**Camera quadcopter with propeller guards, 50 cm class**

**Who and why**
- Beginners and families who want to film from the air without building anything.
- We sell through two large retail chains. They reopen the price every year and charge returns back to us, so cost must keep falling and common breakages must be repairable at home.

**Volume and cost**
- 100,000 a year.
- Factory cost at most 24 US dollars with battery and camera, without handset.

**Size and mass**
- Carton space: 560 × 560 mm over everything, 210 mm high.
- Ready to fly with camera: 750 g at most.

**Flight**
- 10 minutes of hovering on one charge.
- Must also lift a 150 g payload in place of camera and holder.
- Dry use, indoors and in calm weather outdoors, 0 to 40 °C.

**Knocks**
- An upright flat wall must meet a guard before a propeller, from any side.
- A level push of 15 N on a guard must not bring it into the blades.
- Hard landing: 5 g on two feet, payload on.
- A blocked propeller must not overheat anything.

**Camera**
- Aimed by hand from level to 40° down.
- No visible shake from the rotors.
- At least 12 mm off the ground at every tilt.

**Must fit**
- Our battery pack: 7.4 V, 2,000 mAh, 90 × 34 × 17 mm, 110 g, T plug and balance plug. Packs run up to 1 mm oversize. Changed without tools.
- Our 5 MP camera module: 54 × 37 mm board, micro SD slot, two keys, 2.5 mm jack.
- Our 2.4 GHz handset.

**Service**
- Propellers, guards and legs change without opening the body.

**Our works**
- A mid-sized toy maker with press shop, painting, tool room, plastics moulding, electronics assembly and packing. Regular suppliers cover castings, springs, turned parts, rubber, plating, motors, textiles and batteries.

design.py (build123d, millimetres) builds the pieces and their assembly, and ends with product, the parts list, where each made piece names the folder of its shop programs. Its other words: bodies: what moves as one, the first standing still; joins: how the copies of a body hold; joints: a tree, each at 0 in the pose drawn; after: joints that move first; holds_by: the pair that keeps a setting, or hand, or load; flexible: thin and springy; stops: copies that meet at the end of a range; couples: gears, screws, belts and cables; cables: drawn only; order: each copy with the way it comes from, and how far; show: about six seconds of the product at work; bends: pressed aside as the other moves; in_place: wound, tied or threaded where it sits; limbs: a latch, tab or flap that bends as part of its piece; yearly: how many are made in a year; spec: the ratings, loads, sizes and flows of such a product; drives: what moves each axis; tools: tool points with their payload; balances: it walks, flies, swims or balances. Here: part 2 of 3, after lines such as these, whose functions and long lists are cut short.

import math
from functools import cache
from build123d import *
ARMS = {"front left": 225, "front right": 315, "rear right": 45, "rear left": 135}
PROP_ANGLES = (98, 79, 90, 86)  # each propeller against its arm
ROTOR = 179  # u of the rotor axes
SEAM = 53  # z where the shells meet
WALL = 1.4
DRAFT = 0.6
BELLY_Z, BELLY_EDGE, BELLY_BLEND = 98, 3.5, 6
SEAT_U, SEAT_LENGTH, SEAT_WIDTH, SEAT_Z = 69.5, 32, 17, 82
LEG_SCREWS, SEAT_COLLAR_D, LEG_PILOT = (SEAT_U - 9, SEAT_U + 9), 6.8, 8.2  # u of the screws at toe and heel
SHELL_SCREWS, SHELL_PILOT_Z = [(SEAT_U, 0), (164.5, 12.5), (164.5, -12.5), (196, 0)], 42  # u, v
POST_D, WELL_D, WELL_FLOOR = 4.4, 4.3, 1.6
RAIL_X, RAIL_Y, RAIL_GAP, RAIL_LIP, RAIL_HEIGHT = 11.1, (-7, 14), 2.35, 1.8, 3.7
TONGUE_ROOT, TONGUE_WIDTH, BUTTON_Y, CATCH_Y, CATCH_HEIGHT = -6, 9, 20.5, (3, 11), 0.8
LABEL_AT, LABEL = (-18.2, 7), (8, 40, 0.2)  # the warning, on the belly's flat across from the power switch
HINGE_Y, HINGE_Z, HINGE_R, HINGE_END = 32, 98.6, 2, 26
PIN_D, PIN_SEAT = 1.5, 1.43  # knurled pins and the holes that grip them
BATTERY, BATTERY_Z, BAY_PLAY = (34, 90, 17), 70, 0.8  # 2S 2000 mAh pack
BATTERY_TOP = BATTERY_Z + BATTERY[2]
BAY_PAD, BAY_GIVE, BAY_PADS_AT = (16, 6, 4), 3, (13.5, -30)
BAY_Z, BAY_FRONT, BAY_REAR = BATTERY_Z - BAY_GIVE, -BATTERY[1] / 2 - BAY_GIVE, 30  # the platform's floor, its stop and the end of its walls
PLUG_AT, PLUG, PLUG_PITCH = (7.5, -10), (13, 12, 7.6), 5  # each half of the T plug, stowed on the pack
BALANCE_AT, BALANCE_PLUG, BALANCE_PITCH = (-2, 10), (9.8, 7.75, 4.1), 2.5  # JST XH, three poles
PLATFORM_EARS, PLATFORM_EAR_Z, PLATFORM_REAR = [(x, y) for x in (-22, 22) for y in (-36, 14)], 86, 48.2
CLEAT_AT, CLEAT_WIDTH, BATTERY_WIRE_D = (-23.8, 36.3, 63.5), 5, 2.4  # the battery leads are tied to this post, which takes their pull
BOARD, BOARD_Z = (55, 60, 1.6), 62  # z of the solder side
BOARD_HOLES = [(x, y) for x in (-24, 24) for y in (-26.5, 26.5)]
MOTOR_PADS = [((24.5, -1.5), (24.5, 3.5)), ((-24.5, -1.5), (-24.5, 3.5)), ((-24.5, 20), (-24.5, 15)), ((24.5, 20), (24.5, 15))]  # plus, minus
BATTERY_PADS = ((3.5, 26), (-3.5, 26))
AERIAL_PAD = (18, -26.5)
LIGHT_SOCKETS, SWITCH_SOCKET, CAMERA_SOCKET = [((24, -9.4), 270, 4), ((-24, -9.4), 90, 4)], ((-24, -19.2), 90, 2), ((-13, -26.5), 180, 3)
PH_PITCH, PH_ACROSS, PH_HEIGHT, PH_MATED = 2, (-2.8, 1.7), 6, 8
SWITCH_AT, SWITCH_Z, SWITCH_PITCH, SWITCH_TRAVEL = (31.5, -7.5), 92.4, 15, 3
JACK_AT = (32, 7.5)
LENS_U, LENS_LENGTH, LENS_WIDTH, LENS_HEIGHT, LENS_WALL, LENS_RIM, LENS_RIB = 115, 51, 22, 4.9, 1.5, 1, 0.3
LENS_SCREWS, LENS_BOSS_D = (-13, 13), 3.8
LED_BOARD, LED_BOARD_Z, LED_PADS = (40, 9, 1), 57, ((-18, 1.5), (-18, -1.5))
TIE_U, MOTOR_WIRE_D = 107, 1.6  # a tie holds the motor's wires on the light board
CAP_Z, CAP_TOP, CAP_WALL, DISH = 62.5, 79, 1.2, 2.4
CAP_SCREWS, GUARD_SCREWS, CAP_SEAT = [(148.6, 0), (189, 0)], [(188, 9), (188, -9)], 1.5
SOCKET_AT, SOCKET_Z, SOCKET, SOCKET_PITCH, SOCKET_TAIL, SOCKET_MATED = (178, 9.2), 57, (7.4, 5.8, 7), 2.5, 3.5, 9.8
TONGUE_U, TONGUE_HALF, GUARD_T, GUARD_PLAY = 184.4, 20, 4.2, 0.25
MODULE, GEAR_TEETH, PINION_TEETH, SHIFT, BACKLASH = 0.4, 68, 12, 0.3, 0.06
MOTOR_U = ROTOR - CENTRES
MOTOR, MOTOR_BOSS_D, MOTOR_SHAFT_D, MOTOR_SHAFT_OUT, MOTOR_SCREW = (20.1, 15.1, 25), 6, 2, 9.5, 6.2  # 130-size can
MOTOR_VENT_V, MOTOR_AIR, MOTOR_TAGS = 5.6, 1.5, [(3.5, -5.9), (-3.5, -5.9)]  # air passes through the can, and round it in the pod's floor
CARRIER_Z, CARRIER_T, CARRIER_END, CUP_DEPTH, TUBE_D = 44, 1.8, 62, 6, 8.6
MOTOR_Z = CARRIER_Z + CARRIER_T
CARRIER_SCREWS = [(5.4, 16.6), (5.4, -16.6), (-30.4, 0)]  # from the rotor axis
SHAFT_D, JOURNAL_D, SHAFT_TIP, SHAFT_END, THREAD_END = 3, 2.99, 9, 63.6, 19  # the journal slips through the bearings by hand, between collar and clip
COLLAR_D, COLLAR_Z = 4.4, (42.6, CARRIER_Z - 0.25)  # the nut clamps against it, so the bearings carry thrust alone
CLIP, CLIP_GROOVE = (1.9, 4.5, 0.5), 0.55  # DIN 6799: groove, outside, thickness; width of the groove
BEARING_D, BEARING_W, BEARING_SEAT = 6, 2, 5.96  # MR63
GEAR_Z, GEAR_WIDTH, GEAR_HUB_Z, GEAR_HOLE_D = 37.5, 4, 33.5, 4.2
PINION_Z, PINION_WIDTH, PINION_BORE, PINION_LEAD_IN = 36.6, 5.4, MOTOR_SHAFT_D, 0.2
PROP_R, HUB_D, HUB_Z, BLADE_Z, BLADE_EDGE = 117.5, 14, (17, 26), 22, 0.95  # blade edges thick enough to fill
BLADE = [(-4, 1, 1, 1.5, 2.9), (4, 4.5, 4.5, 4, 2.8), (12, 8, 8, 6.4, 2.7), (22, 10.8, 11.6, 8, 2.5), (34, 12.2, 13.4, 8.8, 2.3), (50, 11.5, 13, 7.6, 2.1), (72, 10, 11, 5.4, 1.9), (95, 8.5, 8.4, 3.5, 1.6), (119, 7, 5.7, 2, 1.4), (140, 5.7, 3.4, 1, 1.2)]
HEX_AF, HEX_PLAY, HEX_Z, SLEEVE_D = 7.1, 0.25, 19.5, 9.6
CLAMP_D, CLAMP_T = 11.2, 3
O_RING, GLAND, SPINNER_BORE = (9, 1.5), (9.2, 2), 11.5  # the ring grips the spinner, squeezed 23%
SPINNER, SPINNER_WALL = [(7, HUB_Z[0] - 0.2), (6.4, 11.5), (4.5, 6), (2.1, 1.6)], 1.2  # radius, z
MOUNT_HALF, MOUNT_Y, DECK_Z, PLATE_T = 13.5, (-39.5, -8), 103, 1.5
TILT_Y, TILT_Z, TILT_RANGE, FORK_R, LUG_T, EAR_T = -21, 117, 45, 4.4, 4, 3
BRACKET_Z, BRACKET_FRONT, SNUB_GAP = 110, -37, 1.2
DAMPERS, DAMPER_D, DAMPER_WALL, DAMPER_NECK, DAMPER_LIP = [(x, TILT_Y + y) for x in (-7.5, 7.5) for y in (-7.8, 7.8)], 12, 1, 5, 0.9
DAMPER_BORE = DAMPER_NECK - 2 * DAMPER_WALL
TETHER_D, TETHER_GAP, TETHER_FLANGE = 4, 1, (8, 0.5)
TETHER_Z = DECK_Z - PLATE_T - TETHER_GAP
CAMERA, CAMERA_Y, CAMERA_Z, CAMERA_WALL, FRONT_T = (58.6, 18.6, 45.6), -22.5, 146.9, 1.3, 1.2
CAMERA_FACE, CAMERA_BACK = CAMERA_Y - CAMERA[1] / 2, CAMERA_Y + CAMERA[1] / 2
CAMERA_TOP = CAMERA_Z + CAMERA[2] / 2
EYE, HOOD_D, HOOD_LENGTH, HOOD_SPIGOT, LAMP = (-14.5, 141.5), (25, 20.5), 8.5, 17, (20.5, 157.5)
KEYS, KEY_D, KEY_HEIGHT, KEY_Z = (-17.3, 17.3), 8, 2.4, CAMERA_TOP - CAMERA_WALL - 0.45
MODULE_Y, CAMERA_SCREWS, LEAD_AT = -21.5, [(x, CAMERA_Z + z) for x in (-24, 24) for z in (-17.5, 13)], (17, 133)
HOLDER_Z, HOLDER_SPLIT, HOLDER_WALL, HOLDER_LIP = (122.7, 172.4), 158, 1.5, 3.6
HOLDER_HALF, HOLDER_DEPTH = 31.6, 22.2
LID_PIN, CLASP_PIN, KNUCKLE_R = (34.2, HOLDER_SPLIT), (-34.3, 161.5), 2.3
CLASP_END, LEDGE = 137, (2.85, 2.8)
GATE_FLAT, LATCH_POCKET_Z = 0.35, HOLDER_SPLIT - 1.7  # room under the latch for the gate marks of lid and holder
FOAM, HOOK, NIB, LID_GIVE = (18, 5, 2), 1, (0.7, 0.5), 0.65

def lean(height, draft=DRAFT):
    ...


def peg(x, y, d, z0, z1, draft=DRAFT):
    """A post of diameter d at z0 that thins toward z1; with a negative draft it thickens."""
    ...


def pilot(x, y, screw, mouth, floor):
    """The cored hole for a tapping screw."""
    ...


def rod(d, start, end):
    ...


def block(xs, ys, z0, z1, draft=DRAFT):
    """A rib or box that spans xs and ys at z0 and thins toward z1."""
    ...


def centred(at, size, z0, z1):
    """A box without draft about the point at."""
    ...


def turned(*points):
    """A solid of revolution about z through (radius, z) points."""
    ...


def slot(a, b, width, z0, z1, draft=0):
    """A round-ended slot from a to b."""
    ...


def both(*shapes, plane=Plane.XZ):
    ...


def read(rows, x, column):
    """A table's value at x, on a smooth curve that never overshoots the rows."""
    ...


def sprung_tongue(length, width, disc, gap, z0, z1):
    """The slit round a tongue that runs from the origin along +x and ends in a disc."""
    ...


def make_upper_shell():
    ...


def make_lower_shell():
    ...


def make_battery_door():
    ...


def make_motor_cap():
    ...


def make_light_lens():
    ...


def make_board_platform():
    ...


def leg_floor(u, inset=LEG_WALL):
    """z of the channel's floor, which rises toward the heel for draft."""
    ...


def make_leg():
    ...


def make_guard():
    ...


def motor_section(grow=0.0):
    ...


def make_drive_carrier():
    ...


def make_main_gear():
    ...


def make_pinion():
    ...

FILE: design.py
def make_rotor_shaft():  # M3 at the tip, knurled under the gear and the sleeve
    with BuildPart() as shaft:
        with BuildSketch(Plane.XZ):
            r, journal, collar = SHAFT_D / 2, JOURNAL_D / 2, COLLAR_D / 2
            Polygon((0, SHAFT_TIP), (r - 0.4, SHAFT_TIP), (r, SHAFT_TIP + 0.4), (r, COLLAR_Z[0]), (collar, COLLAR_Z[0]), (collar, COLLAR_Z[1]), (journal, COLLAR_Z[1]), (journal, SHAFT_END - 0.3), (journal - 0.3, SHAFT_END), (0, SHAFT_END), align=None)
            with Locations((CLIP[0] / 2, CARRIER_END)):  # groove for the clip
                Rectangle(r, CLIP_GROOVE, align=Align.MIN, mode=Mode.SUBTRACT)
        revolve(axis=Axis.Z)
    return shaft.part


def make_drive_sleeve():
    with BuildPart() as sleeve:
        add(peg(0, 0, SLEEVE_D, HUB_Z[1], GEAR_HUB_Z, 8))
        with BuildSketch(Plane.XY.offset(HUB_Z[1])):
            RegularPolygon((HEX_AF - HEX_PLAY) / 2, 6, major_radius=False)
        extrude(amount=HEX_Z + 0.3 - HUB_Z[1], taper=DRAFT)
        add([peg(0, 0, SHAFT_D - 0.06, HUB_Z[1], GEAR_HUB_Z, 0), peg(0, 0, SHAFT_D + 0.15, HUB_Z[1], HEX_Z, -DRAFT)], mode=Mode.SUBTRACT)
    return sleeve.part


def blade_rows():
    """The blade's table at even steps, from inside the hub to beyond the tip."""
    return [(r, *(read(BLADE, r, column) for column in range(1, 5))) for r in range(4, 125, 8)]


def blade_line(row, hand, share):
    """A point on a blade's chord: share 0 is the leading edge, 1 the trailing edge."""
    r, lead, trail, rise, _ = row
    return Vector(r, hand * (lead - share * (lead + trail)), BLADE_Z + rise * (share - 0.5))


def propeller(hand):
    """hand 1 turns about +z, which is clockwise from above in flight."""
    sections, shares = [], (0, 0.1, 0.3, 0.55, 0.8, 1)
    for row in blade_rows():
        swell = row[4] - BLADE_EDGE
        back = [blade_line(row, hand, s) - Vector(0, 0, BLADE_EDGE / 2 + swell * k) for s, k in zip(shares, (0, 0.6, 1.05, 0.95, 0.5, 0))]
        face = [blade_line(row, hand, s) + Vector(0, 0, BLADE_EDGE / 2 + swell * k) for s, k in zip(shares, (0, 0.05, -0.05, -0.1, -0.06, 0))]
        curves = [Edge.make_spline(points, parameters=shares) for points in (back, face)]
        sections.append(Wire([curves[0], Edge.make_line(back[-1], face[-1]), curves[1], Edge.make_line(face[0], back[0])]))
    with BuildPart() as blade:
        add(Solid.make_loft(sections))
        with BuildSketch(Plane.XY.offset(10)):  # the rounded tip
            with Locations((PROP_R - 4, hand * 0.6)):
                Rectangle(15, 30, align=(Align.MIN, Align.CENTER))
                RectangleRounded(8, 13.9, 3.4, mode=Mode.SUBTRACT)
        extrude(amount=20, mode=Mode.SUBTRACT)
    with BuildPart() as prop:
        add(turned((0, HUB_Z[0]), (HUB_D / 2 - 0.15, HUB_Z[0]), (HUB_D / 2, BLADE_Z), (HUB_D / 2 - 0.15, HUB_Z[1]), (0, HUB_Z[1])).rotate(Axis.Z, 90))
        add([blade.part, blade.part.rotate(Axis.Z, 180)])
        with BuildSketch(Plane.XY.offset(HUB_Z[1])):
            RegularPolygon(HEX_AF / 2, 6, major_radius=False)
        extrude(amount=HEX_Z - HUB_Z[1], taper=DRAFT, mode=Mode.SUBTRACT)
        add(peg(0, 0, SHAFT_D + 0.15, HUB_Z[0], HUB_Z[1], 0), mode=Mode.SUBTRACT)
    return prop.part


def make_propeller_a():
    return propeller(1)


def make_propeller_b():
    return propeller(-1)


def make_clamp_piece():
    with BuildPart() as clamp:
        with BuildSketch(Plane.XZ):
            bore, r, step, top = SHAFT_D / 2 + 0.1, CLAMP_D / 2, GLAND[0] / 2, HUB_Z[0]
            flange = [(bore, top - CLAMP_T), (r - 0.2, top - CLAMP_T), (r, top - CLAMP_T + 0.2), (r, top - GLAND[1]), (step, top - GLAND[1])]
            Polygon(*flange, (step, top), (step - 0.8, top), (step - 1, top - 0.3), (bore, top - 0.3), align=None)  # hollowed over the propeller's gate
        revolve(axis=Axis.Z)
    return clamp.part


def make_spinner():
    base, bore = SPINNER[0][1], SPINNER_BORE / 2
    with BuildPart() as spinner:
        with BuildSketch(Plane.XZ):
            inside = [(bore, base - 2.8), *((r - SPINNER_WALL, z + 0.5) for r, z in SPINNER[1:]), (0, 1.5)]
            with BuildLine():
                Spline(*SPINNER, (0, 0), tangents=((-0.03, -1), (-1, 0)), tangent_scalars=(1, 1))
                Line((0, 0), inside[-1])
                Spline(*inside, tangents=((-0.06, -1), (-1, 0)), tangent_scalars=(1, 1))
                Polyline(inside[0], (bore, base - 0.3), (bore + 0.2, base), SPINNER[0])
            make_face()
        revolve(axis=Axis.Z)
    return spinner.part


# ---- Camera mount
def damper_holes(face, way):
    """Through a plate from the face that the bulbs lie on, each with a lead-in for the damper's head."""
    r = DAMPER_NECK / 2
    hole = turned((0, face), (r + 0.3, face), (r, face + way * 0.3), (r, face + way * PLATE_T), (0, face + way * PLATE_T))
    return [hole.translate((x, y)) for x, y in DAMPERS]


def make_mount_slide():
    base, (front, rear) = BELLY_Z + 0.05, MOUNT_Y
    with BuildPart() as slide:
        with BuildSketch(Plane((0, (front + rear) / 2, base))):
            RectangleRounded(2 * MOUNT_HALF, rear - front, 2)
        extrude(amount=DECK_Z - base, taper=3)
        add(block((WALL - MOUNT_HALF, MOUNT_HALF - WALL), (front + WALL, rear - WALL), base, DECK_Z - PLATE_T, 3), mode=Mode.SUBTRACT)
        add(block((0.15 - RAIL_X, RAIL_X - 0.15), (rear - 1, RAIL_Y[1] - 0.1), base, BELLY_Z + RAIL_GAP - 0.2, 0))  # runs in the belly's rails
        with BuildSketch(Plane.YZ.offset(TONGUE_WIDTH / 2 + 0.1)):  # ribs from the deck onto the runner
            Polygon((rear - 1, base), (RAIL_Y[1] - 1, base), (RAIL_Y[1] - 1, BELLY_Z + RAIL_GAP - 0.25), (rear + 7, DECK_Z), (rear - 1, DECK_Z), align=None)
        mirror(extrude(amount=3.9), about=Plane.YZ)
        add(block((-TONGUE_WIDTH / 2, TONGUE_WIDTH / 2), (CATCH_Y[0] - 1, CATCH_Y[1] + 0.1), BELLY_Z, DECK_Z, 0), mode=Mode.SUBTRACT)
        add([*damper_holes(DECK_Z, -1), peg(0, TILT_Y, TETHER_D + 2 * TETHER_GAP, BELLY_Z + 2, DECK_Z + 1, 0)], mode=Mode.SUBTRACT)
    return slide.part


def make_damper():
    half, neck, bore = (BRACKET_Z - DECK_Z) / 2, DAMPER_NECK / 2, DAMPER_BORE / 2
    bulb, corner, seat, head = 2 * half - 1.2, 2.6, neck + 0.6, half + PLATE_T
    with BuildPart() as damper:
        with BuildSketch(Plane.XZ):
            RectangleRounded(DAMPER_D, bulb, corner)
            end = [(seat, half), (neck, half), (neck, head), (neck + DAMPER_LIP, head), (neck + DAMPER_LIP, head + 0.3), (neck - 0.2, head + 1.3), (0, head + 1.3)]
            Polygon(*end, *((r, -z) for r, z in reversed(end)), align=None)
            RectangleRounded(DAMPER_D - 2 * DAMPER_WALL, bulb - 2 * DAMPER_WALL, corner - DAMPER_WALL, mode=Mode.SUBTRACT)
            split(bisect_by=Plane.YZ.offset(bore))
        revolve(axis=Axis.Z)
    return damper.part


def tilt_ear(x0, x1, root):
    """An ear round the tilt axis that grows out of the face at z = root."""
    tip = TILT_Z + math.copysign(FORK_R + 1, TILT_Z - root)
    with BuildPart() as ear:
        with BuildSketch(Plane.YZ.offset(min(x0, x1) - 1)):
            with Locations((TILT_Y, TILT_Z)):
                Circle(FORK_R)
            Polygon((TILT_Y - FORK_R - 0.2, root), (TILT_Y + FORK_R + 0.2, root), (TILT_Y + FORK_R, TILT_Z), (TILT_Y - FORK_R, TILT_Z), align=None)
        extrude(amount=abs(x1 - x0) + 2)
        spread = lean(TILT_Z - root, 0.55)
        add(block((min(x0, x1) - spread, max(x0, x1) + spread), (-40, 0), root, tip, 0.55), mode=Mode.INTERSECT)
    return ear.part


NUT_X = LUG_T / 2 + EAR_T - 1.2


def nut_pocket(depth):
    """For an ISO 10511 M3 nut."""
    with BuildPart() as pocket:
        with BuildSketch(Plane.YZ.offset(NUT_X)):
            with Locations((TILT_Y, TILT_Z)):
                RegularPolygon(5.7 / 2, 6, major_radius=False)
        extrude(amount=depth)
    return pocket.part


def make_camera_bracket():
    top, front = BRACKET_Z + PLATE_T, CAMERA_Y - HOLDER_DEPTH / 2 - 0.7
    heel = Vector(0, CAMERA_Y + HOLDER_DEPTH / 2 - 0.35 - TILT_Y, HOLDER_Z[0] - TILT_Z).rotate(Axis.X, -TILT_RANGE)
    with BuildPart() as bracket:
        add(block((-MOUNT_HALF, MOUNT_HALF), (BRACKET_FRONT, MOUNT_Y[1]), BRACKET_Z, top, 0))
        add(block((-MOUNT_HALF, MOUNT_HALF), (front, front + 1.7), top, HOLDER_Z[0]))  # apron; the level camera stops on it
        snubbers = [((-MOUNT_HALF, MOUNT_HALF), (BRACKET_FRONT, BRACKET_FRONT + WALL)), ((-1.8, 1.8), (MOUNT_Y[1] - WALL, MOUNT_Y[1]))]  # they meet the deck in a knock
        add([block(xs, ys, BRACKET_Z, DECK_Z + SNUB_GAP) for xs, ys in snubbers] + [peg(0, TILT_Y, TETHER_D, TETHER_Z, BRACKET_Z, -DRAFT)])
        add(block((-2, 2), (TILT_Y + heel.Y - 1, TILT_Y + heel.Y + 1), top, TILT_Z + heel.Z))  # stop for the full tilt
        add([tilt_ear(-LUG_T / 2, -LUG_T / 2 - EAR_T, top), tilt_ear(LUG_T / 2, NUT_X + 2.4, top)])
        add([*damper_holes(BRACKET_Z, 1), pilot(0, TILT_Y, 2, TETHER_Z, BRACKET_Z), rod(3.2, (-9, TILT_Y, TILT_Z), (9, TILT_Y, TILT_Z))], mode=Mode.SUBTRACT)
        add(nut_pocket(4), mode=Mode.SUBTRACT)
    return bracket.part


def holder_tub(end, inset=0.0):
    """The holder's outside from its split to the face at z = end."""
    with BuildPart() as tub:
        with BuildSketch(Plane((0, CAMERA_Y, HOLDER_SPLIT))):
            RectangleRounded(2 * (HOLDER_HALF - inset), HOLDER_DEPTH - 2 * inset, 1.8 - inset)
        extrude(amount=end - HOLDER_SPLIT - math.copysign(inset, end - HOLDER_SPLIT), taper=0.55)
    return tub.part


def holder_window(end):
    """Open in front and behind, inside a lip."""
    way, half = math.copysign(1, end - HOLDER_SPLIT), HOLDER_HALF - HOLDER_LIP + 0.3
    return block((-half, half), (-40, -5), HOLDER_SPLIT - way, end - way * (HOLDER_LIP + 0.6))


def holder_half(end):
    with BuildPart() as half:
        add(holder_tub(end))
        add(holder_tub(end, HOLDER_WALL - 0.1), mode=Mode.SUBTRACT)
        add(holder_window(end), mode=Mode.SUBTRACT)
    return half.part


def knuckle(pin, ys, z_web):
    """A hinge knuckle along y, tied to the holder's side wall by a web that reaches z_web."""
    x, z = pin
    web = block((math.copysign(HOLDER_HALF - 1, x), x), ys, z, z_web, 0)
    return rod(2 * KNUCKLE_R, (x, ys[0], z), (x, ys[1], z)) + web


def hinge_hole(pin, d):
    return rod(d, (pin[0], CAMERA_Y - 12, pin[1]), (pin[0], CAMERA_Y + 12, pin[1]))


def make_camera_holder():
    with BuildPart() as holder:
        add(holder_half(HOLDER_Z[0]))
        add(tilt_ear(-LUG_T / 2, LUG_T / 2, HOLDER_Z[0]))
        add([knuckle(LID_PIN, (CAMERA_Y + a, CAMERA_Y + b), HOLDER_SPLIT - KNUCKLE_R) for a, b in ((-8.5, -4), (4, 8.5))])
        with BuildSketch(Plane.XZ.offset(-CAMERA_Y)):  # the ledge under which the latch hooks
            edge, under = -HOLDER_HALF - LEDGE[0], HOLDER_SPLIT - LEDGE[1]
            Polygon((edge, HOLDER_SPLIT), (edge, under), (edge + NIB[0], under + NIB[1]), (1 - HOLDER_HALF, under + NIB[1]), (1 - HOLDER_HALF, HOLDER_SPLIT), align=None)
        extrude(amount=7, both=True)
        add([hinge_hole(LID_PIN, PIN_SEAT), rod(3.2, (-9, TILT_Y, TILT_Z), (9, TILT_Y, TILT_Z))], mode=Mode.SUBTRACT)
    return holder.part


def lid_rim():
    return Plane((LID_PIN[0], CAMERA_Y, LID_PIN[1])).rotated((0, LID_GIVE, 0))


def make_holder_lid():
    with BuildPart() as lid:
        add(holder_half(HOLDER_Z[1]))
        add(knuckle(CLASP_PIN, (CAMERA_Y - 2, CAMERA_Y + 2), CLASP_PIN[1] + KNUCKLE_R))
        add(block((1 - HOLDER_HALF, CLASP_PIN[0] - KNUCKLE_R), (CAMERA_Y - 2, CAMERA_Y + 2), CLASP_PIN[1], HOLDER_SPLIT, 0))
        split(bisect_by=Plane((CLASP_PIN[0] - KNUCKLE_R + GATE_FLAT, CAMERA_Y, HOLDER_SPLIT), z_dir=(1, 0, 0)).rotated((0, DRAFT, 0)))
        add(knuckle(LID_PIN, (CAMERA_Y - 3.8, CAMERA_Y + 3.8), HOLDER_SPLIT + KNUCKLE_R))
        split(bisect_by=lid_rim())
        add(rod(2 * KNUCKLE_R, (LID_PIN[0], CAMERA_Y - 3.8, LID_PIN[1]), (LID_PIN[0], CAMERA_Y + 3.8, LID_PIN[1])))
        slit = sprung_tongue(KEYS[1] - 2.5, 2.2, 10, 1.4, HOLDER_Z[1] - 3, HOLDER_Z[1] + 1).translate((2.5, CAMERA_Y))
        add([hinge_hole(LID_PIN, PIN_D + 0.2), hinge_hole(CLASP_PIN, PIN_D + 0.2), *both(slit, plane=Plane.YZ)], mode=Mode.SUBTRACT)
    return lid.part


def make_holder_latch():
    x, z = CLASP_PIN
    back, edge, under = x - KNUCKLE_R - 1.2, -HOLDER_HALF - LEDGE[0], HOLDER_SPLIT - LEDGE[1]
    hook = [(edge + HOOK, under - 1), (edge + HOOK, under + NIB[1]), (edge + NIB[0], under + NIB[1]), (edge, under), (edge - 0.2, under), (edge - 0.2, z - 2)]
    with BuildPart() as latch:
        with BuildSketch(Plane.XZ.offset(-CAMERA_Y)) as side:
            Polygon((back, CLASP_END), (back + 3.6, CLASP_END), (back + 3.6, under - 4), *hook, (x + KNUCKLE_R - 0.2, z - 2), (x + KNUCKLE_R - 0.2, z + 2.6), (back, z + 2.6), align=None)
            fillet(side.vertices().group_by(Axis.Y)[-1] + side.vertices().group_by(Axis.Y)[0], 0.9)
        extrude(amount=8.5, both=True)
        add([block((back + 1, 0), (CAMERA_Y - 2.2, CAMERA_Y + 2.2), LATCH_POCKET_Z, z + 4, 0), hinge_hole(CLASP_PIN, PIN_SEAT)], mode=Mode.SUBTRACT)
    return latch.part


# ---- Camera
def camera_plane(y):
    """Square to the camera's line of sight, with its normal toward the back."""
    return Plane((0, y, CAMERA_Z), x_dir=(-1, 0, 0), z_dir=(0, 1, 0))


def camera_tub(inset=0.0):
    with BuildPart() as tub:
        with BuildSketch(camera_plane(CAMERA_FACE + FRONT_T)):
            RectangleRounded(CAMERA[0] - 2 * inset, CAMERA[2] - 2 * inset, 3 - inset)
        extrude(amount=CAMERA[1] - FRONT_T - inset, taper=DRAFT)
    return tub.part


def y_peg(x, z, d, y0, y1, draft=DRAFT):
    return peg(x, -z, d, y0, y1, draft).rotate(Axis.X, -90)


def key_holes():
    return [peg(x, CAMERA_Y, KEY_D + 0.3, CAMERA_TOP - CAMERA_WALL - 0.6, CAMERA_TOP + 40, 0) for x in KEYS]


def card_slot():
    return block((CAMERA[0] / 2 - CAMERA_WALL - 0.6, 70), (MODULE_Y + 1.1, MODULE_Y + 2.7), CAMERA_Z - 8, CAMERA_Z + 4, 0)  # for a micro SD card


def make_camera_case():
    with BuildPart() as case:
        add(camera_tub())
        add(camera_tub(CAMERA_WALL), mode=Mode.SUBTRACT)
        add([y_peg(x, z, 5.6, MODULE_Y + 1, CAMERA_BACK - 0.5, 0.01 - DRAFT) for x, z in CAMERA_SCREWS])
        holes = [y_peg(x, z, d, y, CAMERA_BACK + 1, draft) for x, z in CAMERA_SCREWS for d, y, draft in ((3.6, MODULE_Y + 2.4, -DRAFT), (2, MODULE_Y, 0))]
        add([*holes, *key_holes(), card_slot(), y_peg(*LEAD_AT, 5, CAMERA_BACK - 3, CAMERA_BACK + 1, 0)], mode=Mode.SUBTRACT)
    return case.part


def make_camera_front():
    with BuildPart() as front:
        with BuildSketch(camera_plane(CAMERA_FACE)):
            RectangleRounded(CAMERA[0], CAMERA[2], 3)
        extrude(amount=FRONT_T)
        with BuildSketch(camera_plane(CAMERA_FACE + FRONT_T)):  # lip inside the case
            for inset, mode in ((CAMERA_WALL + 0.1, Mode.ADD), (CAMERA_WALL + 1.1, Mode.SUBTRACT)):
                RectangleRounded(CAMERA[0] - 2 * inset, CAMERA[2] - 2 * inset, 3 - inset, mode=mode)
        extrude(amount=1.5)
        add([y_peg(x, z, 4, CAMERA_FACE + FRONT_T, MODULE_Y) for x, z in CAMERA_SCREWS])
        add([pilot(x, -z, 1.7, MODULE_Y, CAMERA_FACE + FRONT_T + 1).rotate(Axis.X, -90) for x, z in CAMERA_SCREWS], mode=Mode.SUBTRACT)
        add([y_peg(*at, d, CAMERA_FACE - 1, CAMERA_FACE + 2, 0) for at, d in ((EYE, HOOD_SPIGOT + 0.1), (LAMP, 3))], mode=Mode.SUBTRACT)
    return front.part


def make_lens_hood():
    """Along +z from the camera's face."""
    with BuildPart() as hood:
        with BuildSketch(Plane.XZ) as section:
            base, tip, spigot = HOOD_D[0] / 2, HOOD_D[1] / 2, HOOD_SPIGOT / 2
            Polygon((spigot - 1.2, -2.2), (spigot, -2.2), (spigot, 0), (spigot + 0.2, 1.6), (base - 1.7, 1.3), (base - 1.5, 0), (base, 0), (base - 0.2, 2.6), (tip + 0.3, 3.6), (tip, HOOD_LENGTH), (6.8, HOOD_LENGTH), (3.2, HOOD_LENGTH - 1.8), (3.2, HOOD_LENGTH - 2.8), (spigot - 1.4, HOOD_LENGTH - 2), align=None)
            fillet(section.vertices().group_by(Axis.Y)[-1].sort_by(Axis.X)[-1], 0.8)
        revolve(axis=Axis.Z)
    return hood.part


def make_camera_key():
    """z = 0 is the top of its flange. It stands 0.65 proud of the case, so the lid's tongue can press it home."""
    with BuildPart() as key:
        with BuildSketch(Plane.XZ):
            r = KEY_D / 2
            Polygon((0, -1.6), (1.2, -1.6), (1.3, -1), (r + 0.8, -1), (r + 0.8, 0), (r, 0), (r, KEY_HEIGHT - 0.4), (r - 0.5, KEY_HEIGHT), (0, KEY_HEIGHT), align=None)
        revolve(axis=Axis.Z)
    return key.part


# ---- Circuit boards
def make_main_board():
    with BuildPart() as board:
        with BuildSketch():
            RectangleRounded(*BOARD[:2], 2)
            with Locations(*BOARD_HOLES):
                Circle(1.1, mode=Mode.SUBTRACT)
            with Locations(*BATTERY_PADS):
                Circle(2.15 / 2, mode=Mode.SUBTRACT)
            with Locations(AERIAL_PAD):
                Circle(0.3, mode=Mode.SUBTRACT)
            for at, angle, poles in (*LIGHT_SOCKETS, SWITCH_SOCKET, CAMERA_SOCKET):
                with Locations(Location(at, angle)), GridLocations(PH_PITCH, 0, poles, 1):
                    Circle(0.75 / 2, mode=Mode.SUBTRACT)
        extrude(amount=BOARD[2])
    return board.part


def make_light_board():
    with BuildPart() as board:
        with BuildSketch():
            RectangleRounded(*LED_BOARD[:2], 1)
            with Locations(*((u, 0) for u in LENS_SCREWS)):
                Circle(1.1, mode=Mode.SUBTRACT)
        extrude(amount=LED_BOARD[2])
    return board.part


# ---- Bought parts
def pan_screw(d, length, head_d, head, point):
    with BuildPart() as screw:
        tip = 0.1 * d if point > d / 2 else 0.38 * d
        add(turned((0, -length), (tip, -length), (d / 2, point - length), (d / 2, 0), (head_d / 2, 0), (head_d / 2, 0.55 * head), (head_d / 3, head), (0, head)))
        with Locations((0, 0, head)):  # cross recess
            Box(0.5 * head_d, 0.12 * head_d, head, mode=Mode.SUBTRACT)
            Box(0.12 * head_d, 0.5 * head_d, head, mode=Mode.SUBTRACT)
    return screw.part


def tapping_screw(d, length):
    return pan_screw(d, length, 1.9 * d, 0.83 * d, 0.8 * d)


def make_flanged_screw():
    with BuildPart() as screw:
        add([tapping_screw(2, 6), peg(0, 0, TETHER_FLANGE[0], 0, TETHER_FLANGE[1], 0)])
    return screw.part


def make_lock_nut():
    with BuildPart() as nut:
        with BuildSketch():
            RegularPolygon(5.5 / 2, 6, major_radius=False)
        extrude(amount=2.4)
        add(peg(0, 0, 5.2, 2.4, 4, 14))
        add(peg(0, 0, 3, 0, 4, 0), mode=Mode.SUBTRACT)
    return nut.part


def make_clip():
    """Its mouth opens toward -x."""
    with BuildPart() as clip:
        with BuildSketch():
            Circle(CLIP[1] / 2)
            Circle(CLIP[0] / 2, mode=Mode.SUBTRACT)
            Polygon((0, 0.8), (-0.7, 0.8), (-2.5, 1.05), (-2.5, -1.05), (-0.7, -0.8), (0, -0.8), align=None, mode=Mode.SUBTRACT)
        extrude(amount=CLIP[2])
    return clip.part


def make_o_ring():
    return Solid.make_torus(sum(O_RING) / 2, O_RING[1] / 2)


def make_foam_pad(size):
    """At its free thickness, hanging from z = 0."""
    return centred((0, 0), size, 0, -size[2])


def make_warning_label():
    return centred((0, 0), LABEL, 0, LABEL[2])


def make_pin(length):
    r = PIN_D / 2
    return turned((0, 0), (r - 0.15, 0), (r, 0.15), (r, length - 0.15), (r - 0.15, length), (0, length))


def make_ring(outer):
    with BuildPart() as ring:
        bore, outside = (5.1, BEARING_D) if outer else (SHAFT_D, 4)
        add(turned((bore / 2, 0), (outside / 2, 0), (outside / 2, BEARING_W), (bore / 2, BEARING_W)))
        with Locations((0, 0, BEARING_W / 2)):
            Torus(2.28, 0.51 if outer else 0.5, mode=Mode.SUBTRACT if outer else Mode.ADD)
    return ring.part


def make_motor():
    """The nose is on z = 0, and the shaft points to -z."""
    with BuildPart() as motor:
        with BuildSketch():
            add(motor_section())
        extrude(amount=MOTOR[2])
        add([peg(0, 0, MOTOR_BOSS_D, 0, -1.6, 0), peg(0, 0, 10, MOTOR[2], MOTOR[2] + 2, 0)])
        add([centred(at, (2, 0.4), MOTOR[2], MOTOR[2] + 3) for at in MOTOR_TAGS])
        flat = MOTOR[1] / 2
        vents = [peg(0, MOTOR_VENT_V, 2.4, 0, 1, 0), *(rod(3, (0, flat - 1, MOTOR[2] - z), (0, flat, MOTOR[2] - z)) for z in (4.5, 10))]
        add(both(*vents), mode=Mode.SUBTRACT)
        add([peg(0, 0, MOTOR_SHAFT_D + 0.06, -2, MOTOR[2], 0), *(peg(s * MOTOR_SCREW, 0, 2, 0, 3, 0) for s in (-1, 1))], mode=Mode.SUBTRACT)
    return motor.part


def make_motor_shaft():
    """Its end is knurled for the pinion."""
    r, knurl, tip = MOTOR_SHAFT_D / 2, 0.012, -MOTOR_SHAFT_OUT
    return turned((0, tip), (r - 0.2, tip), (r + knurl, tip + 0.3), (r + knurl, tip + 6), (r, tip + 6.2), (r, MOTOR[2] - 0.05), (0, MOTOR[2] - 0.05))


def make_battery():
    with BuildPart() as battery:
        with Locations((0, 0, BATTERY_Z)):
            Box(*BATTERY, align=(Align.CENTER, Align.CENTER, Align.MIN))
        fillet(battery.edges().filter_by(Axis.Y), 2)
        chamfer(battery.faces().sort_by(Axis.Y)[0].edges(), 1.2)  # the sleeve is shrunk round its nose
    return battery.part


def plug_blades(thickness=1.0):
    z, half = PLUG[2] / 2, thickness / 2
    return [block((-3 - half, -3 + half), (0, 7), z - 2, z + 2, 0), block((0.5, 4.5), (0, 7), z - half, z + half, 0)]


def t_plug(blades):
    """The halves meet on y = 0: the plug, with its blades, lies toward -y. Both are ribbed for the fingers."""
    way = -1 if blades else 1
    with BuildPart() as half:
        add(centred((0, way * PLUG[1] / 2), PLUG, 0, PLUG[2]))
        add([peg(s * PLUG[0] / 2, way * y, 1, 0, PLUG[2], 0) for s in (-1, 1) for y in range(3, PLUG[1], 2)], mode=Mode.SUBTRACT)
        add(plug_blades() if blades else plug_blades(0.97), mode=Mode.ADD if blades else Mode.SUBTRACT)
    return half.part


def make_balance_plug():
    """Its leads leave toward +y."""
    width, length, height = BALANCE_PLUG
    with BuildPart() as plug:
        add([centred((0, 0), (width - 1.6, length), 0, height), centred((0, length / 2 - 0.5), (width, 1), 0, height)])
        add([rod(1, (k * BALANCE_PITCH, -length / 2, height / 2), (k * BALANCE_PITCH, 0, height / 2)) for k in (-1, 0, 1)], mode=Mode.SUBTRACT)
    return plug.part


def keyed_core(size, middle, z0, z1, grow=0.0):
    """What a plug fills in a shroud of that size and middle: all inside its 0.6 wall, and a key that runs in a slot of one side."""
    with BuildPart() as core:
        add(centred((0, middle), (size[0] - 1.2 + grow, size[1] - 1.2 + grow), z0, z1))
        add(centred((0, middle + size[1] / 2 - 0.5), (1.6 + grow, 1), z0, z1))
    return core.part


def socket_pins(poles, pitch, z0, z1, d=0.6):
    return [peg((k - (poles - 1) / 2) * pitch, 0, d, z0, z1, 0) for k in range(poles)]


def keyed_socket(size, middle, poles, pitch, tail):
    """An upright shrouded header on z = 0, with its pins along x."""
    with BuildPart() as socket:
        add(centred((0, middle), size, 0, size[2]))
        add(keyed_core(size, middle, 1.5, size[2], 0.1), mode=Mode.SUBTRACT)
        add(socket_pins(poles, pitch, -tail, size[2] - 1))
    return socket.part

def keyed_plug(size, middle, poles, pitch, mated):
    """As it sits in its socket; sprung contacts grip the pins."""
    with BuildPart() as plug:
        add([keyed_core(size, middle, 1.5, size[2] + 0.2), centred((0, middle), (size[0] - 0.2, size[1] - 1.2), size[2] + 0.2, mated)])
        add(socket_pins(poles, pitch, 1.5, size[2] - 0.5, 0.58), mode=Mode.SUBTRACT)
    return plug.part


def ph_pair(poles):
    """JST PH: the top-entry socket and its plug."""
    sizes = (((poles - 1) * PH_PITCH + 3.9, PH_ACROSS[1] - PH_ACROSS[0], PH_HEIGHT), sum(PH_ACROSS) / 2, poles, PH_PITCH)
    return keyed_socket(*sizes, 3), keyed_plug(*sizes, PH_MATED)


def make_motor_socket():
    end, inside, outside = SOCKET[0] / 2, CAP_Z - WALL - SOCKET_Z, CAP_Z - SOCKET_Z
    with BuildPart() as socket:
        add(keyed_socket(SOCKET, 0, 2, SOCKET_PITCH, SOCKET_TAIL))
        with BuildSketch(Plane.XZ):  # flange and barb at each end, either side of the pod's floor
            Polygon((end, inside - 1), (end + 0.9, inside - 1), (end + 0.9, inside), (end, inside), align=None)
            Polygon((end, outside), (end + 0.5, outside), (end, SOCKET[2]), align=None)
        mirror(extrude(amount=1.5, both=True), about=Plane.YZ)
    return socket.part


def make_switch():
    """z = 0 is the face of its mounting plate."""
    with BuildPart() as switch:
        add([block((-2.9, 2.9), (-9.7, 9.7), -0.5, 0, 0), block((-2.9, 2.9), (-5.4, 5.4), -5.5, 0, 0)])
        add([block((-0.7, 0.7), (y - 0.2, y + 0.2), -8.5, -5.5, 0) for y in (-3, 0, 3)])
        add([peg(0, s * SWITCH_PITCH / 2, 2, -1, 1, 0) for s in (-1, 1)] + [block((-1.55, 1.55), (-1.5 - SWITCH_TRAVEL / 2, 1.5 + SWITCH_TRAVEL / 2), -3, 0, 0)], mode=Mode.SUBTRACT)
    return switch.part


def make_switch_slider():
    with BuildPart() as slider:
        add([block((-1.5, 1.5), (-1.5, 1.5), -2.95, 3, 0), slot((0, -0.7), (0, 0.7), 4.2, 3, BELLY_Z - SWITCH_Z + 1.2)])
    return slider.part


def make_jack():
    """z = 0 is the inside of the panel."""
    with BuildPart() as jack:
        add([peg(0, 0, 6.4, 0, -10, 0), peg(0, 0, 4, 0, WALL + 1.6, 0)])
        add([block((-0.6, 0.6), (y - 0.15, y + 0.15), -12.5, -10, 0) for y in (-2, 0, 2)])
        add(peg(0, 0, 2.5, -8.5, 4, 0), mode=Mode.SUBTRACT)
    return jack.part


def make_jack_nut():
    return turned((2, 0), (3.5, 0), (3.5, 1.1), (3.1, 1.5), (2, 1.5))


def make_camera_plug():
    """z = 0 is the jack's mouth; the lead leaves toward +y."""
    with BuildPart() as plug:
        add([peg(0, 0, 2.5, 0, -11, 0), peg(0, 0, 6, 0, 6.5, 0), rod(4.4, (0, 0, 3.8), (0, 8, 3.8))])
    return plug.part


def make_aerial():
    """z = 0 is the parts side of the board; the bare end is soldered into it."""
    with BuildPart() as aerial:
        with BuildLine():
            FilletPolyline((0, 0, 0), (0, 0, 21), (-8, 8, 21), radius=3)
        with BuildSketch():
            Circle(0.55)
        sweep()
        add(peg(0, 0, 0.5, 0, -BOARD[2] - 0.5, 0))
    return aerial.part


def make_cable_tie(width, thickness, wire):
    """Round a strip along x and two wires on its back; z = 0 is that back."""
    with BuildPart() as tie:
        with BuildSketch(Plane.YZ):
            with Locations((0, (thickness - wire) / 2)):
                RectangleRounded(width + 1.7, thickness + wire + 1.6, 0.9)
                Rectangle(width + 0.1, thickness + wire, mode=Mode.SUBTRACT)
        extrude(amount=1.25, both=True)
        add(block((-2, 2), (-2, 2), -wire - 0.4, -wire - 3.6, 0))
    return tie.part


def make_thumbscrew():
    with BuildPart() as screw:
        add([peg(0, 0, 3, 0, -14, 0), peg(0, 0, 6, 0, 10, 0), peg(0, 0, 10.4, 10, 17, 0)])
        with PolarLocations(6.2, 6):
            with Locations((0, 0, 13.5)):
                Cylinder(1.8, 7, mode=Mode.SUBTRACT)
    return screw.part


def make_camera_module():
    with BuildPart() as module:
        add(block((-27, 27), (MODULE_Y, MODULE_Y + 1), CAMERA_Z - 20.5, CAMERA_Z + 16.5, 0))
        add(block((EYE[0] - 7.2, EYE[0] + 7.2), (MODULE_Y - 8, MODULE_Y), EYE[1] - 7.2, EYE[1] + 7.2, 0))  # sensor housing
        add([block((x - 2.5, x + 2.5), (CAMERA_Y - 2, MODULE_Y + 0.5), CAMERA_Z + 16, KEY_Z - 1.6, 0) for x in KEYS])  # key switches
        add(block((12, 27), (MODULE_Y + 1, MODULE_Y + 2.8), CAMERA_Z - 9, CAMERA_Z + 5, 0))  # card socket
        add([block((1, 13), (MODULE_Y - 1.2, MODULE_Y), 140, 152, 0), y_peg(*LAMP, 2.8, MODULE_Y, CAMERA_FACE + 0.4, 0)])
        add([y_peg(*LEAD_AT, 6.4, CAMERA_BACK - 12.5, CAMERA_BACK - 2, 0), y_peg(*LEAD_AT, 4.4, CAMERA_BACK - 2, CAMERA_BACK, 0)])  # jack for a 2.5 mm plug
        add(y_peg(*LEAD_AT, 2.5, CAMERA_BACK - 11.5, CAMERA_BACK, 0), mode=Mode.SUBTRACT)
        add([y_peg(x, z, 2, MODULE_Y - 1, MODULE_Y + 2, 0) for x, z in CAMERA_SCREWS] + [y_peg(*EYE, 12, MODULE_Y - 1, MODULE_Y - 9, 0)], mode=Mode.SUBTRACT)
    return module.part


def make_camera_lens():
    """Along +z from the camera's face."""
    return turned((0, -8), (6, -8), (6, 2), (6.6, 2), (6.6, 5.4), (3, 5.4), (3, 6.3), (1.6, 6.9), (0, 7))


# ---- Places
ARM = [Rot(0, 0, angle) for angle in ARMS.values()]
POD = [arm * Pos(ROTOR, 0) for arm in ARM]
SPUN = [pod * Rot(0, 0, angle) for pod, angle in zip(POD, PROP_ANGLES)]
FLIP = Rot(0, 180, 0)
MAIN_BOARD = Pos(0, 0, BOARD_Z) * FLIP
LIGHT = [arm * Pos(LENS_U, 0, LED_BOARD_Z) for arm in ARM]
SIGHT = Pos(EYE[0], CAMERA_FACE, EYE[1]) * Rot(90, 0, 0)
BEARING_Z = (CARRIER_Z, CARRIER_END - BEARING_W)
SOCKET_PLACE = {socket: MAIN_BOARD * Pos(*socket[0], BOARD[2]) * Rot(0, 0, socket[1]) for socket in (*LIGHT_SOCKETS, SWITCH_SOCKET, CAMERA_SOCKET)}
CAMERA_PLUGS = [Pos(*JACK_AT, BELLY_Z + 1.6) * Rot(0, 0, 90), Pos(LEAD_AT[0], CAMERA_BACK, LEAD_AT[1]) * Rot(-90, 0, 90)]
BAY_PADS = [*(Pos(s * BAY_PADS_AT[0], BAY_PADS_AT[1], BAY_Z) * Rot(180, 0, 90) for s in (-1, 1)), Pos(0, BAY_FRONT, BATTERY_Z + BAY_PAD[1] / 2 + 0.8) * Rot(90, 0, 0)]

if __name__ == "__main__":
    cap, lens, leg, guard, light = make_motor_cap(), make_light_lens(), make_leg(), make_guard(), make_light_board()
    carrier, gear, pinion, shaft, sleeve = make_drive_carrier(), make_main_gear(), make_pinion(), make_rotor_shaft(), make_drive_sleeve()
    prop_a, prop_b, clamp, spinner = make_propeller_a(), make_propeller_b(), make_clamp_piece(), make_spinner()
    motor, motor_shaft, outer_ring, inner_ring = make_motor(), make_motor_shaft(), make_ring(True), make_ring(False)
    damper, key, lock_nut, door_pin, holder_pin = make_damper(), make_camera_key(), make_lock_nut(), make_pin(10), make_pin(16)
    screws = {size: tapping_screw(*size) for size in ((1.7, 4), (1.7, 6), (1.7, 8), (2, 6), (2, 8), (2, 12), (2.6, 10))}
    motor_screw, clip, o_ring, foam, bay_pad = pan_screw(2, 4, 4, 1.6, 0.24), make_clip(), make_o_ring(), make_foam_pad(FOAM), make_foam_pad(BAY_PAD)
    tie, lead_tie = make_cable_tie(*LED_BOARD[1:], MOTOR_WIRE_D), make_cable_tie(CLEAT_WIDTH, WALL, BATTERY_WIRE_D)
    motor_socket, motor_plug, camera_plug = make_motor_socket(), keyed_plug(SOCKET, 0, 2, SOCKET_PITCH, SOCKET_MATED), make_camera_plug()
    (light_socket, light_plug), (switch_socket, switch_plug), (jack_socket, jack_plug) = (ph_pair(socket[2]) for socket in (LIGHT_SOCKETS[0], SWITCH_SOCKET, CAMERA_SOCKET))
    assembly = Compound(children=[
        make_upper_shell(),  # Upper shell-1
        make_lower_shell(),  # Lower shell-1
        Pos(*LABEL_AT, BELLY_Z) * make_warning_label(),  # Warning label-1
        make_battery_door(),  # Battery door-1
        *[Pos(s * HINGE_END, HINGE_Y, HINGE_Z) * Rot(0, -s * 90, 0) * door_pin for s in (-1, 1)],  # Door pin
        *[arm * Pos(u, v, SEAM + WELL_FLOOR) * screws[2, 8] for arm in ARM for u, v in SHELL_SCREWS],  # Shell screw
        *[arm * cap for arm in ARM],  # Motor cap
        *[arm * Pos(u, v, CAP_Z + CAP_SEAT) * screws[1.7, 6] for arm in ARM for u, v in CAP_SCREWS],  # Cap screw
        *[arm * lens for arm in ARM],  # Light lens
        *[place * light for place in LIGHT[:2]],  # Red light board
        *[place * light for place in LIGHT[2:]],  # Green light board
        *[place * Pos(u, 0) * FLIP * screws[1.7, 6] for place in LIGHT for u in LENS_SCREWS],  # Light screw
        *[arm * Pos(TIE_U, 0, LED_BOARD_Z) * tie for arm in ARM],  # Cable tie
        *[arm * leg for arm in ARM],  # Leg
        *[arm * Pos(u, 0, leg_floor(u)) * screws[2.6, 10] for arm in ARM for u in LEG_SCREWS],  # Leg screw
        *[pod * Pos(0, 0, GUARD_PLAY) * guard for pod in POD],  # Guard
        *[arm * Pos(u, v, CAP_Z + CAP_SEAT) * screws[2, 12] for arm in ARM for u, v in GUARD_SCREWS],  # Guard screw
        *[pod * carrier for pod in POD],  # Drive carrier
        *[pod * Pos(u, v, MOTOR_Z) * screws[2, 6] for pod in POD for u, v in CARRIER_SCREWS],  # Carrier screw
        *[arm * Pos(MOTOR_U, 0, MOTOR_Z) * motor for arm in ARM],  # Motor
        *[arm * Pos(MOTOR_U, 0, MOTOR_Z) * motor_shaft for arm in ARM],  # Motor shaft
        *[arm * Pos(MOTOR_U + s * MOTOR_SCREW, 0, CARRIER_Z) * FLIP * motor_screw for arm in ARM for s in (-1, 1)],  # Motor screw
        *[arm * Pos(*SOCKET_AT, SOCKET_Z) * motor_socket for arm in ARM],  # Motor socket
        *[arm * Pos(*SOCKET_AT, SOCKET_Z) * motor_plug for arm in ARM],  # Motor plug
        *[arm * Pos(MOTOR_U, 0, PINION_Z) * Rot(0, 0, 180 / PINION_TEETH) * pinion for arm in ARM],  # Pinion
        *[pod * Pos(0, 0, z) * outer_ring for pod in POD for z in BEARING_Z],  # Bearing outer ring
        *[pod * Pos(0, 0, z) * inner_ring for pod in POD for z in BEARING_Z],  # Bearing inner ring
        *[pod * shaft for pod in POD],  # Rotor shaft
        *[pod * Pos(0, 0, CARRIER_END) * clip for pod in POD],  # Shaft clip
        *[pod * gear for pod in POD],  # Main gear
        *[place * sleeve for place in SPUN],  # Drive sleeve
        *[place * prop_a for place in SPUN[::2]],  # Propeller A
        *[place * prop_b for place in SPUN[1::2]],  # Propeller B
        *[place * clamp for place in SPUN],  # Clamp piece
        *[place * Pos(0, 0, HUB_Z[0] - CLAMP_T) * FLIP * lock_nut for place in SPUN],  # Propeller nut
        *[place * Pos(0, 0, HUB_Z[0] - GLAND[1] / 2) * o_ring for place in SPUN],  # Spinner ring
        *[place * spinner for place in SPUN],  # Spinner
        make_board_platform(),  # Board platform-1
        *[Pos(x, y, PLATFORM_EAR_Z - WALL) * FLIP * screws[2, 8] for x, y in PLATFORM_EARS],  # Platform screw
        MAIN_BOARD * make_main_board(),  # Main board-1
        *[MAIN_BOARD * Pos(x, y, BOARD[2]) * screws[2, 6] for x, y in BOARD_HOLES],  # Board screw
        MAIN_BOARD * Pos(*AERIAL_PAD, BOARD[2]) * make_aerial(),  # Aerial-1
        *[SOCKET_PLACE[socket] * light_socket for socket in LIGHT_SOCKETS],  # Light socket
        *[SOCKET_PLACE[socket] * light_plug for socket in LIGHT_SOCKETS],  # Light plug
        SOCKET_PLACE[SWITCH_SOCKET] * switch_socket,  # Switch socket-1
        SOCKET_PLACE[SWITCH_SOCKET] * switch_plug,  # Switch plug-1
        SOCKET_PLACE[CAMERA_SOCKET] * jack_socket,  # Jack lead socket-1
        SOCKET_PLACE[CAMERA_SOCKET] * jack_plug,  # Jack lead plug-1
        Pos(*CLEAT_AT) * Rot(0, -90, 0) * lead_tie,  # Lead tie-1
        *[place * bay_pad for place in BAY_PADS],  # Bay pad
        make_battery(),  # Battery-1
        Pos(*PLUG_AT, BATTERY_TOP) * t_plug(False),  # Battery socket-1
        Pos(*PLUG_AT, BATTERY_TOP) * t_plug(True),  # Battery plug-1
        Pos(*BALANCE_AT, BATTERY_TOP) * make_balance_plug(),  # Balance plug-1
        Pos(*SWITCH_AT, SWITCH_Z) * make_switch(),  # Power switch-1
        Pos(SWITCH_AT[0], SWITCH_AT[1] - SWITCH_TRAVEL / 2, SWITCH_Z) * make_switch_slider(),  # Switch slider-1
        *[Pos(SWITCH_AT[0], SWITCH_AT[1] + s * SWITCH_PITCH / 2, SWITCH_Z - 0.5) * FLIP * screws[1.7, 4] for s in (-1, 1)],  # Switch screw
        Pos(*JACK_AT, BELLY_Z - WALL) * make_jack(),  # Camera jack-1
        Pos(*JACK_AT, BELLY_Z) * make_jack_nut(),  # Jack nut-1
        *[place * camera_plug for place in CAMERA_PLUGS],  # Camera plug
        make_mount_slide(),  # Mount slide-1
        *[Pos(x, y, (DECK_Z + BRACKET_Z) / 2) * damper for x, y in DAMPERS],  # Damper
        make_camera_bracket(),  # Camera bracket-1
        Pos(0, TILT_Y, TETHER_Z) * FLIP * make_flanged_screw(),  # Tether screw-1
        Pos(-LUG_T / 2 - EAR_T, TILT_Y, TILT_Z) * Rot(0, -90, 0) * make_thumbscrew(),  # Thumbscrew-1
        Pos(NUT_X, TILT_Y, TILT_Z) * Rot(0, 90, 0) * Rot(0, 0, 90) * lock_nut,  # Tilt nut-1
        make_camera_holder(),  # Camera holder-1
        make_holder_lid(),  # Holder lid-1
        *[Pos(0, CAMERA_Y + y, HOLDER_Z[1] - HOLDER_WALL + 0.1) * foam for y in (-6, 6)],  # Foam pad
        make_holder_latch(),  # Holder latch-1
        *[Pos(x, CAMERA_Y + 8, z) * Rot(90, 0, 0) * holder_pin for x, z in (LID_PIN, CLASP_PIN)],  # Holder pin
        make_camera_case(),  # Camera case-1
        make_camera_front(),  # Camera front-1
        SIGHT * make_lens_hood(),  # Lens hood-1
        *[Pos(x, CAMERA_Y, KEY_Z) * key for x in KEYS],  # Camera key
        make_camera_module(),  # Camera module-1
        SIGHT * make_camera_lens(),  # Camera lens-1
        *[Pos(x, MODULE_Y + 2.4, z) * Rot(-90, 0, 0) * screws[1.7, 8] for x, z in CAMERA_SCREWS],  # Camera screw
    ])


# ---- Electrics
# Supply rails: the pack gives 7.4 V, 10 A hovering and 22 A at most, through its own 30 A protection, the T plug and two 2.4 mm leads to the main board.
# The pack is charged outside the craft, through its three-pole balance plug; its thermistor acts on its own protection board.
# A 0.5 A resettable fuse and the power switch pass 7.4 V (0.12 A) to the gate drivers and to the regulator, which gives 3.3 V (0.1 A) to controller, gyro and radio.
# Lights and camera (7.4 V, 0.3 A) have a 0.75 A resettable fuse and a transistor switch of their own, so a short there leaves the craft flying.
# Each motor hangs between the pack's plus and its own transistor and 10 milliohm shunt, on a 1.6 mm pair that ends in a keyed socket under the motor cap.
# All motors are alike; the sockets of neighbours are wired the other way round.
# A motor takes 3 A hovering and would take 13 A stalled: the controller reads each shunt, and cuts the duty to hold the motor to 5.5 A.
# A motor that takes 5.5 A at less than half duty isn't turning: after 0.3 s of that, the controller stops all four.
# It also times how long the motors stay above their rated load, and eases the craft down before one overheats.
# With the switch off, the gate drivers have no supply and resistors hold all four transistors off.
# Each light board has a 1 mm pair and two poles of its own in a light plug; the camera a three-core lead (supply, ground, trigger), with a plug at each end, from the belly's jack.
def wire(d, colour, points, ways, last_body="frame"):
    bodies = ["frame"] * (len(points) - 1) + [last_body]
    return {"d": d, "finish": f"{colour} plastic", "through": [[body, [round(c, 2) for c in p], [round(c, 3) for c in w.normalized()]] for body, p, w in zip(bodies, points, ways)]}


def cable(d, colour, points, start=None, end=None, last_body="frame"):
    """A wire through points, heading at each from the one before toward the one after."""
    points = [Vector(p) for p in points]
    legs = [(b - a).normalized() for a, b in zip(points, points[1:])]
    return wire(d, colour, points, [Vector(start or legs[0]), *(a + b for a, b in zip(legs, legs[1:])), Vector(end or legs[-1])], last_body)


def thick_lead(d, colour, corners):
    """A wire along straights, bent round each corner on a radius of three diameters."""
    corners = [Vector(p) for p in corners]
    legs = [(b - a).normalized() for a, b in zip(corners, corners[1:])]
    stops = [(corners[0], legs[0])]
    for corner, before, after in zip(corners[1:], legs, legs[1:]):
        reach = 3 * d * math.tan(math.radians(before.get_angle(after) / 2))
        stops += [(corner - before * reach, before), (corner + after * reach, after)]
    return wire(d, colour, *zip(*stops, (corners[-1], legs[-1])))


def pad(x, y, rise=0.0):
    """A place on the parts side of the main board."""
    return Vector(-x, y, BOARD_Z - BOARD[2] - rise)


def pole(socket, k, rise=0.0):
    """A place over pole k of a plug on the main board."""
    return (SOCKET_PLACE[socket] * Pos((k - (socket[2] - 1) / 2) * PH_PITCH, 0, PH_MATED + rise)).position


def along_arm(angle, side, points):
    return [Vector(u, side * v, z).rotate(Axis.Z, angle) for u, v, z in points]


OFF_BOARD, ONTO = (0, 0, -1), (0, 0, 1)
ON_LIGHT = [(u, 3.6, LED_BOARD_Z - MOTOR_WIRE_D / 2 - 0.02) for u in (TIE_U - 5, TIE_U - 2, TIE_U + 2, TIE_U + 14, TIE_U + 21)]
MOTOR_WAY = [(SEAT_U, 8, 50), (90, 6.5, 53.5), *ON_LIGHT]
POLE_U, TAIL_Z, PLUG_TOP, TAG_Z = [SOCKET_AT[0] + s * SOCKET_PITCH / 2 for s in (-1, 1)], SOCKET_Z - SOCKET_TAIL + 1, SOCKET_Z + SOCKET_MATED, MOTOR_Z + MOTOR[2] + 2
THROUGH_GUIDES = [(143.5, 6.8), (147.05, 8.5), (150.5, 10.2), (157, 14.4), (164.5, 16.75)]
TO_SOCKET = [[*((u, v, 56.7) for u, v in THROUGH_GUIDES), (172.5, 14.6, 55.2), (POLE_U[0], SOCKET_AT[1] + 0.3, TAIL_Z)],
             [*((u, v, 58.5) for u, v in THROUGH_GUIDES), (174.5, 16.2, 56.4), (POLE_U[1], SOCKET_AT[1] + 0.3, TAIL_Z)]]
MOTOR_LEADS = [[(POLE_U[0], SOCKET_AT[1], PLUG_TOP), (POLE_U[0], 7.4, 71.2), (176, 2, 73.4), (172.8, -3.8, 73.2), (MOTOR_U + MOTOR_TAGS[0][0] + 1, MOTOR_TAGS[0][1], TAG_Z)],
               [(POLE_U[1], SOCKET_AT[1], PLUG_TOP), (POLE_U[1], 7.4, 71.2), (178.8, 0.5, 73.4), (174.8, -6, 72.8), (167, -7.5, 72.4), (MOTOR_U + MOTOR_TAGS[1][0] + 1, MOTOR_TAGS[1][1] - 0.2, TAG_Z)]]
cables = []
for n, (angle, pads) in enumerate(zip(ARMS.values(), MOTOR_PADS)):
    out = Vector(1, 0).rotate(Axis.Z, angle)
    near = 1 if pad(*pads[0]).rotate(Axis.Z, -angle).Y > 0 else -1
    for k, (spot, colour, side) in enumerate(zip(pads, ("red", "black"), (-near, near))):
        lead_in = [pad(*spot), pad(*spot, 8) + out * 7, *along_arm(angle, near, [(50, 14 if side == near else 3, 49)])]
        way = along_arm(angle, side, MOTOR_WAY) + along_arm(angle, 1, [(136, 4.4 if side > 0 else 0, 56), *TO_SOCKET[(n + k) % 2]])
        cables.append(cable(MOTOR_WIRE_D, colour, lead_in + way, OFF_BOARD))
        cables.append(cable(1.3, ("red", "blue")[k], along_arm(angle, 1, MOTOR_LEADS[k]), ONTO))
    socket = LIGHT_SOCKETS[out.X > 0]
    first = 0 if out.X * out.Y < 0 else 2
    for k, colour in enumerate(("red", "black")):
        across = LED_PADS[k][1] * near
        lead_in = [pole(socket, first + k), pole(socket, first + k, 6 + 2.5 * k) + Vector(math.copysign(4, out.X), math.copysign(4, out.Y))]
        way = [(50, 18 + across, 47 - 2 * k), (SEAT_U, 12.5 + across * 0.5, 47), (84, 3 + across, 47.5), (93.5, across, 50), (LENS_U + LED_PADS[k][0], across, LED_BOARD_Z)]
        cables.append(cable(1, colour, lead_in + along_arm(angle, near, way), OFF_BOARD, ONTO))
# From the cleat on, the battery leads are 120 mm long and lie in a loop on the pack: the T plug comes out with the pack, and is parted 25 mm behind the door
PLUG_Z, LOOP_Z, PACK_EXIT = BATTERY_TOP + PLUG[2] / 2, BELLY_Z - 5, BATTERY[1] / 2 - 3
for spot, colour, s in zip(BATTERY_PADS, ("red", "black"), (-1, 1)):
    apart, x, mouth, back = s * (BATTERY_WIRE_D / 2 + 0.1), CLEAT_AT[0] + BATTERY_WIRE_D / 2 + 0.02, PLUG_AT[0] + s * PLUG_PITCH / 2, PLUG_AT[1] - PLUG[1]
    y, arch, lane, turn = CLEAT_AT[1] - apart, 10 + 1.5 * s, -11.5 - apart, back - 11 - apart
    to_cleat = [pad(*spot), pad(*spot, arch), (x, y, pad(*spot, arch).Z), (x, y, LOOP_Z)]
    loop = [(lane, 29 - 1.6 * apart, LOOP_Z), (lane, turn, PLUG_Z), (mouth, turn, PLUG_Z), (mouth, back, PLUG_Z)]
    cables.append(thick_lead(BATTERY_WIRE_D, colour, to_cleat + loop))
    cables.append(cable(BATTERY_WIRE_D, colour, [(mouth, PLUG_AT[1] + PLUG[1], PLUG_Z), (mouth + 1, 28, PLUG_Z + 1.5), (mouth, PACK_EXIT, BATTERY_TOP)], (0, 1, 0), (0, 1, -0.7)))
for k, colour in enumerate(("red", "blue", "black")):
    x, z = BALANCE_AT[0] + (k - 1) * BALANCE_PITCH, BATTERY_TOP + BALANCE_PLUG[2] / 2
    cables.append(cable(1.2, colour, [(x, BALANCE_AT[1] + BALANCE_PLUG[1] / 2, z), (x + 1, 30, z - 0.6), (x + 1, PACK_EXIT, BATTERY_TOP)], (0, 1, 0), (0, 1, -0.4)))
for k, colour in enumerate(("red", "red")):
    start, y = pole(SWITCH_SOCKET, k), SWITCH_AT[1] + 3 * k
    cables.append(cable(1, colour, [start, (29, start.Y, 47.5), (34, start.Y + 1, 53), (32, y, 72), (SWITCH_AT[0], y, SWITCH_Z - 8.5)], OFF_BOARD, ONTO))
for k, colour in enumerate(("yellow", "black", "red")):
    start, y = pole(CAMERA_SOCKET, k), JACK_AT[1] + 2 - 2 * k
    way = [(start.X + 6, -31 + k, 45 + k * 0.5), (35.4 - 1.2 * k, -25 + k, 47), (40.4 - 1.2 * k, -8, 56), (34, y - 1, 71), (JACK_AT[0], y, BELLY_Z - WALL - 12.5)]
    cables.append(cable(1, colour, [start, *way], OFF_BOARD, ONTO))
ends = [(place * Pos(0, 8, 3.8)).position for place in CAMERA_PLUGS]
cables.append(cable(2, "black", [ends[0], (9, JACK_AT[1] + 1.5, 108), (-2, JACK_AT[1] - 4, 122), ends[1]], (-1, 0, 0), (1, 0, 0), "camera"))


# ---- The product
def copies(name, count, k=0):
    """The copies of a piece on arm k, or on the craft."""
    return [f"{name}-{k * count + n + 1}" for n in range(count)]


def made(name, material, finish, **more):
    return {name: {"folder": name.lower().replace(" ", "_"), "material": material, "finish": finish, **more}}


def put(names, way, travel):
    return {"put": [names] if isinstance(names, str) else names, "from": list(way), "travel": travel}


def thread(male, d, pitch, start, end):
    return {"male": male, "d": d, "pitch": pitch, "from": list(start), "to": list(end)}


SILVER, BLACK = "#c9cacc paint", "#19191b plastic"
MOTOR_NAME, BEARING_NAME, SWITCH_NAME = "brushed DC motor, 130 size, 7.4 V 5.5 A, carbon brushes, vented can, knurled shaft", "ball bearing MR63 3x6x2", "slide switch SS-12F15, 50 V 0.5 A"
PACK_NAME = "lithium polymer pack 2S 7.4 V 2000 mAh 25C with 30 A protection board and its thermistor, T socket and balance plug"
PH_POLES = {"Light": LIGHT_SOCKETS[0][2], "Switch": SWITCH_SOCKET[2], "Jack lead": CAMERA_SOCKET[2]}
BOARD_SOCKETS, BOARD_PLUGS = ([*copies(f"Light {part}", 2), f"Switch {part}-1", f"Jack lead {part}-1"] for part in ("socket", "plug"))
UP, DOWN = (0, 0, 1), (0, 0, -1)
PROPS = ["Propeller A-1", "Propeller B-1", "Propeller A-2", "Propeller B-2"]
LIGHTS = copies("Red light board", 2) + copies("Green light board", 2)
CAMERA_PARTS = ["Camera case-1", "Camera front-1", "Lens hood-1", *copies("Camera key", 2), "Camera module-1", "Camera lens-1", *copies("Camera screw", 4)]
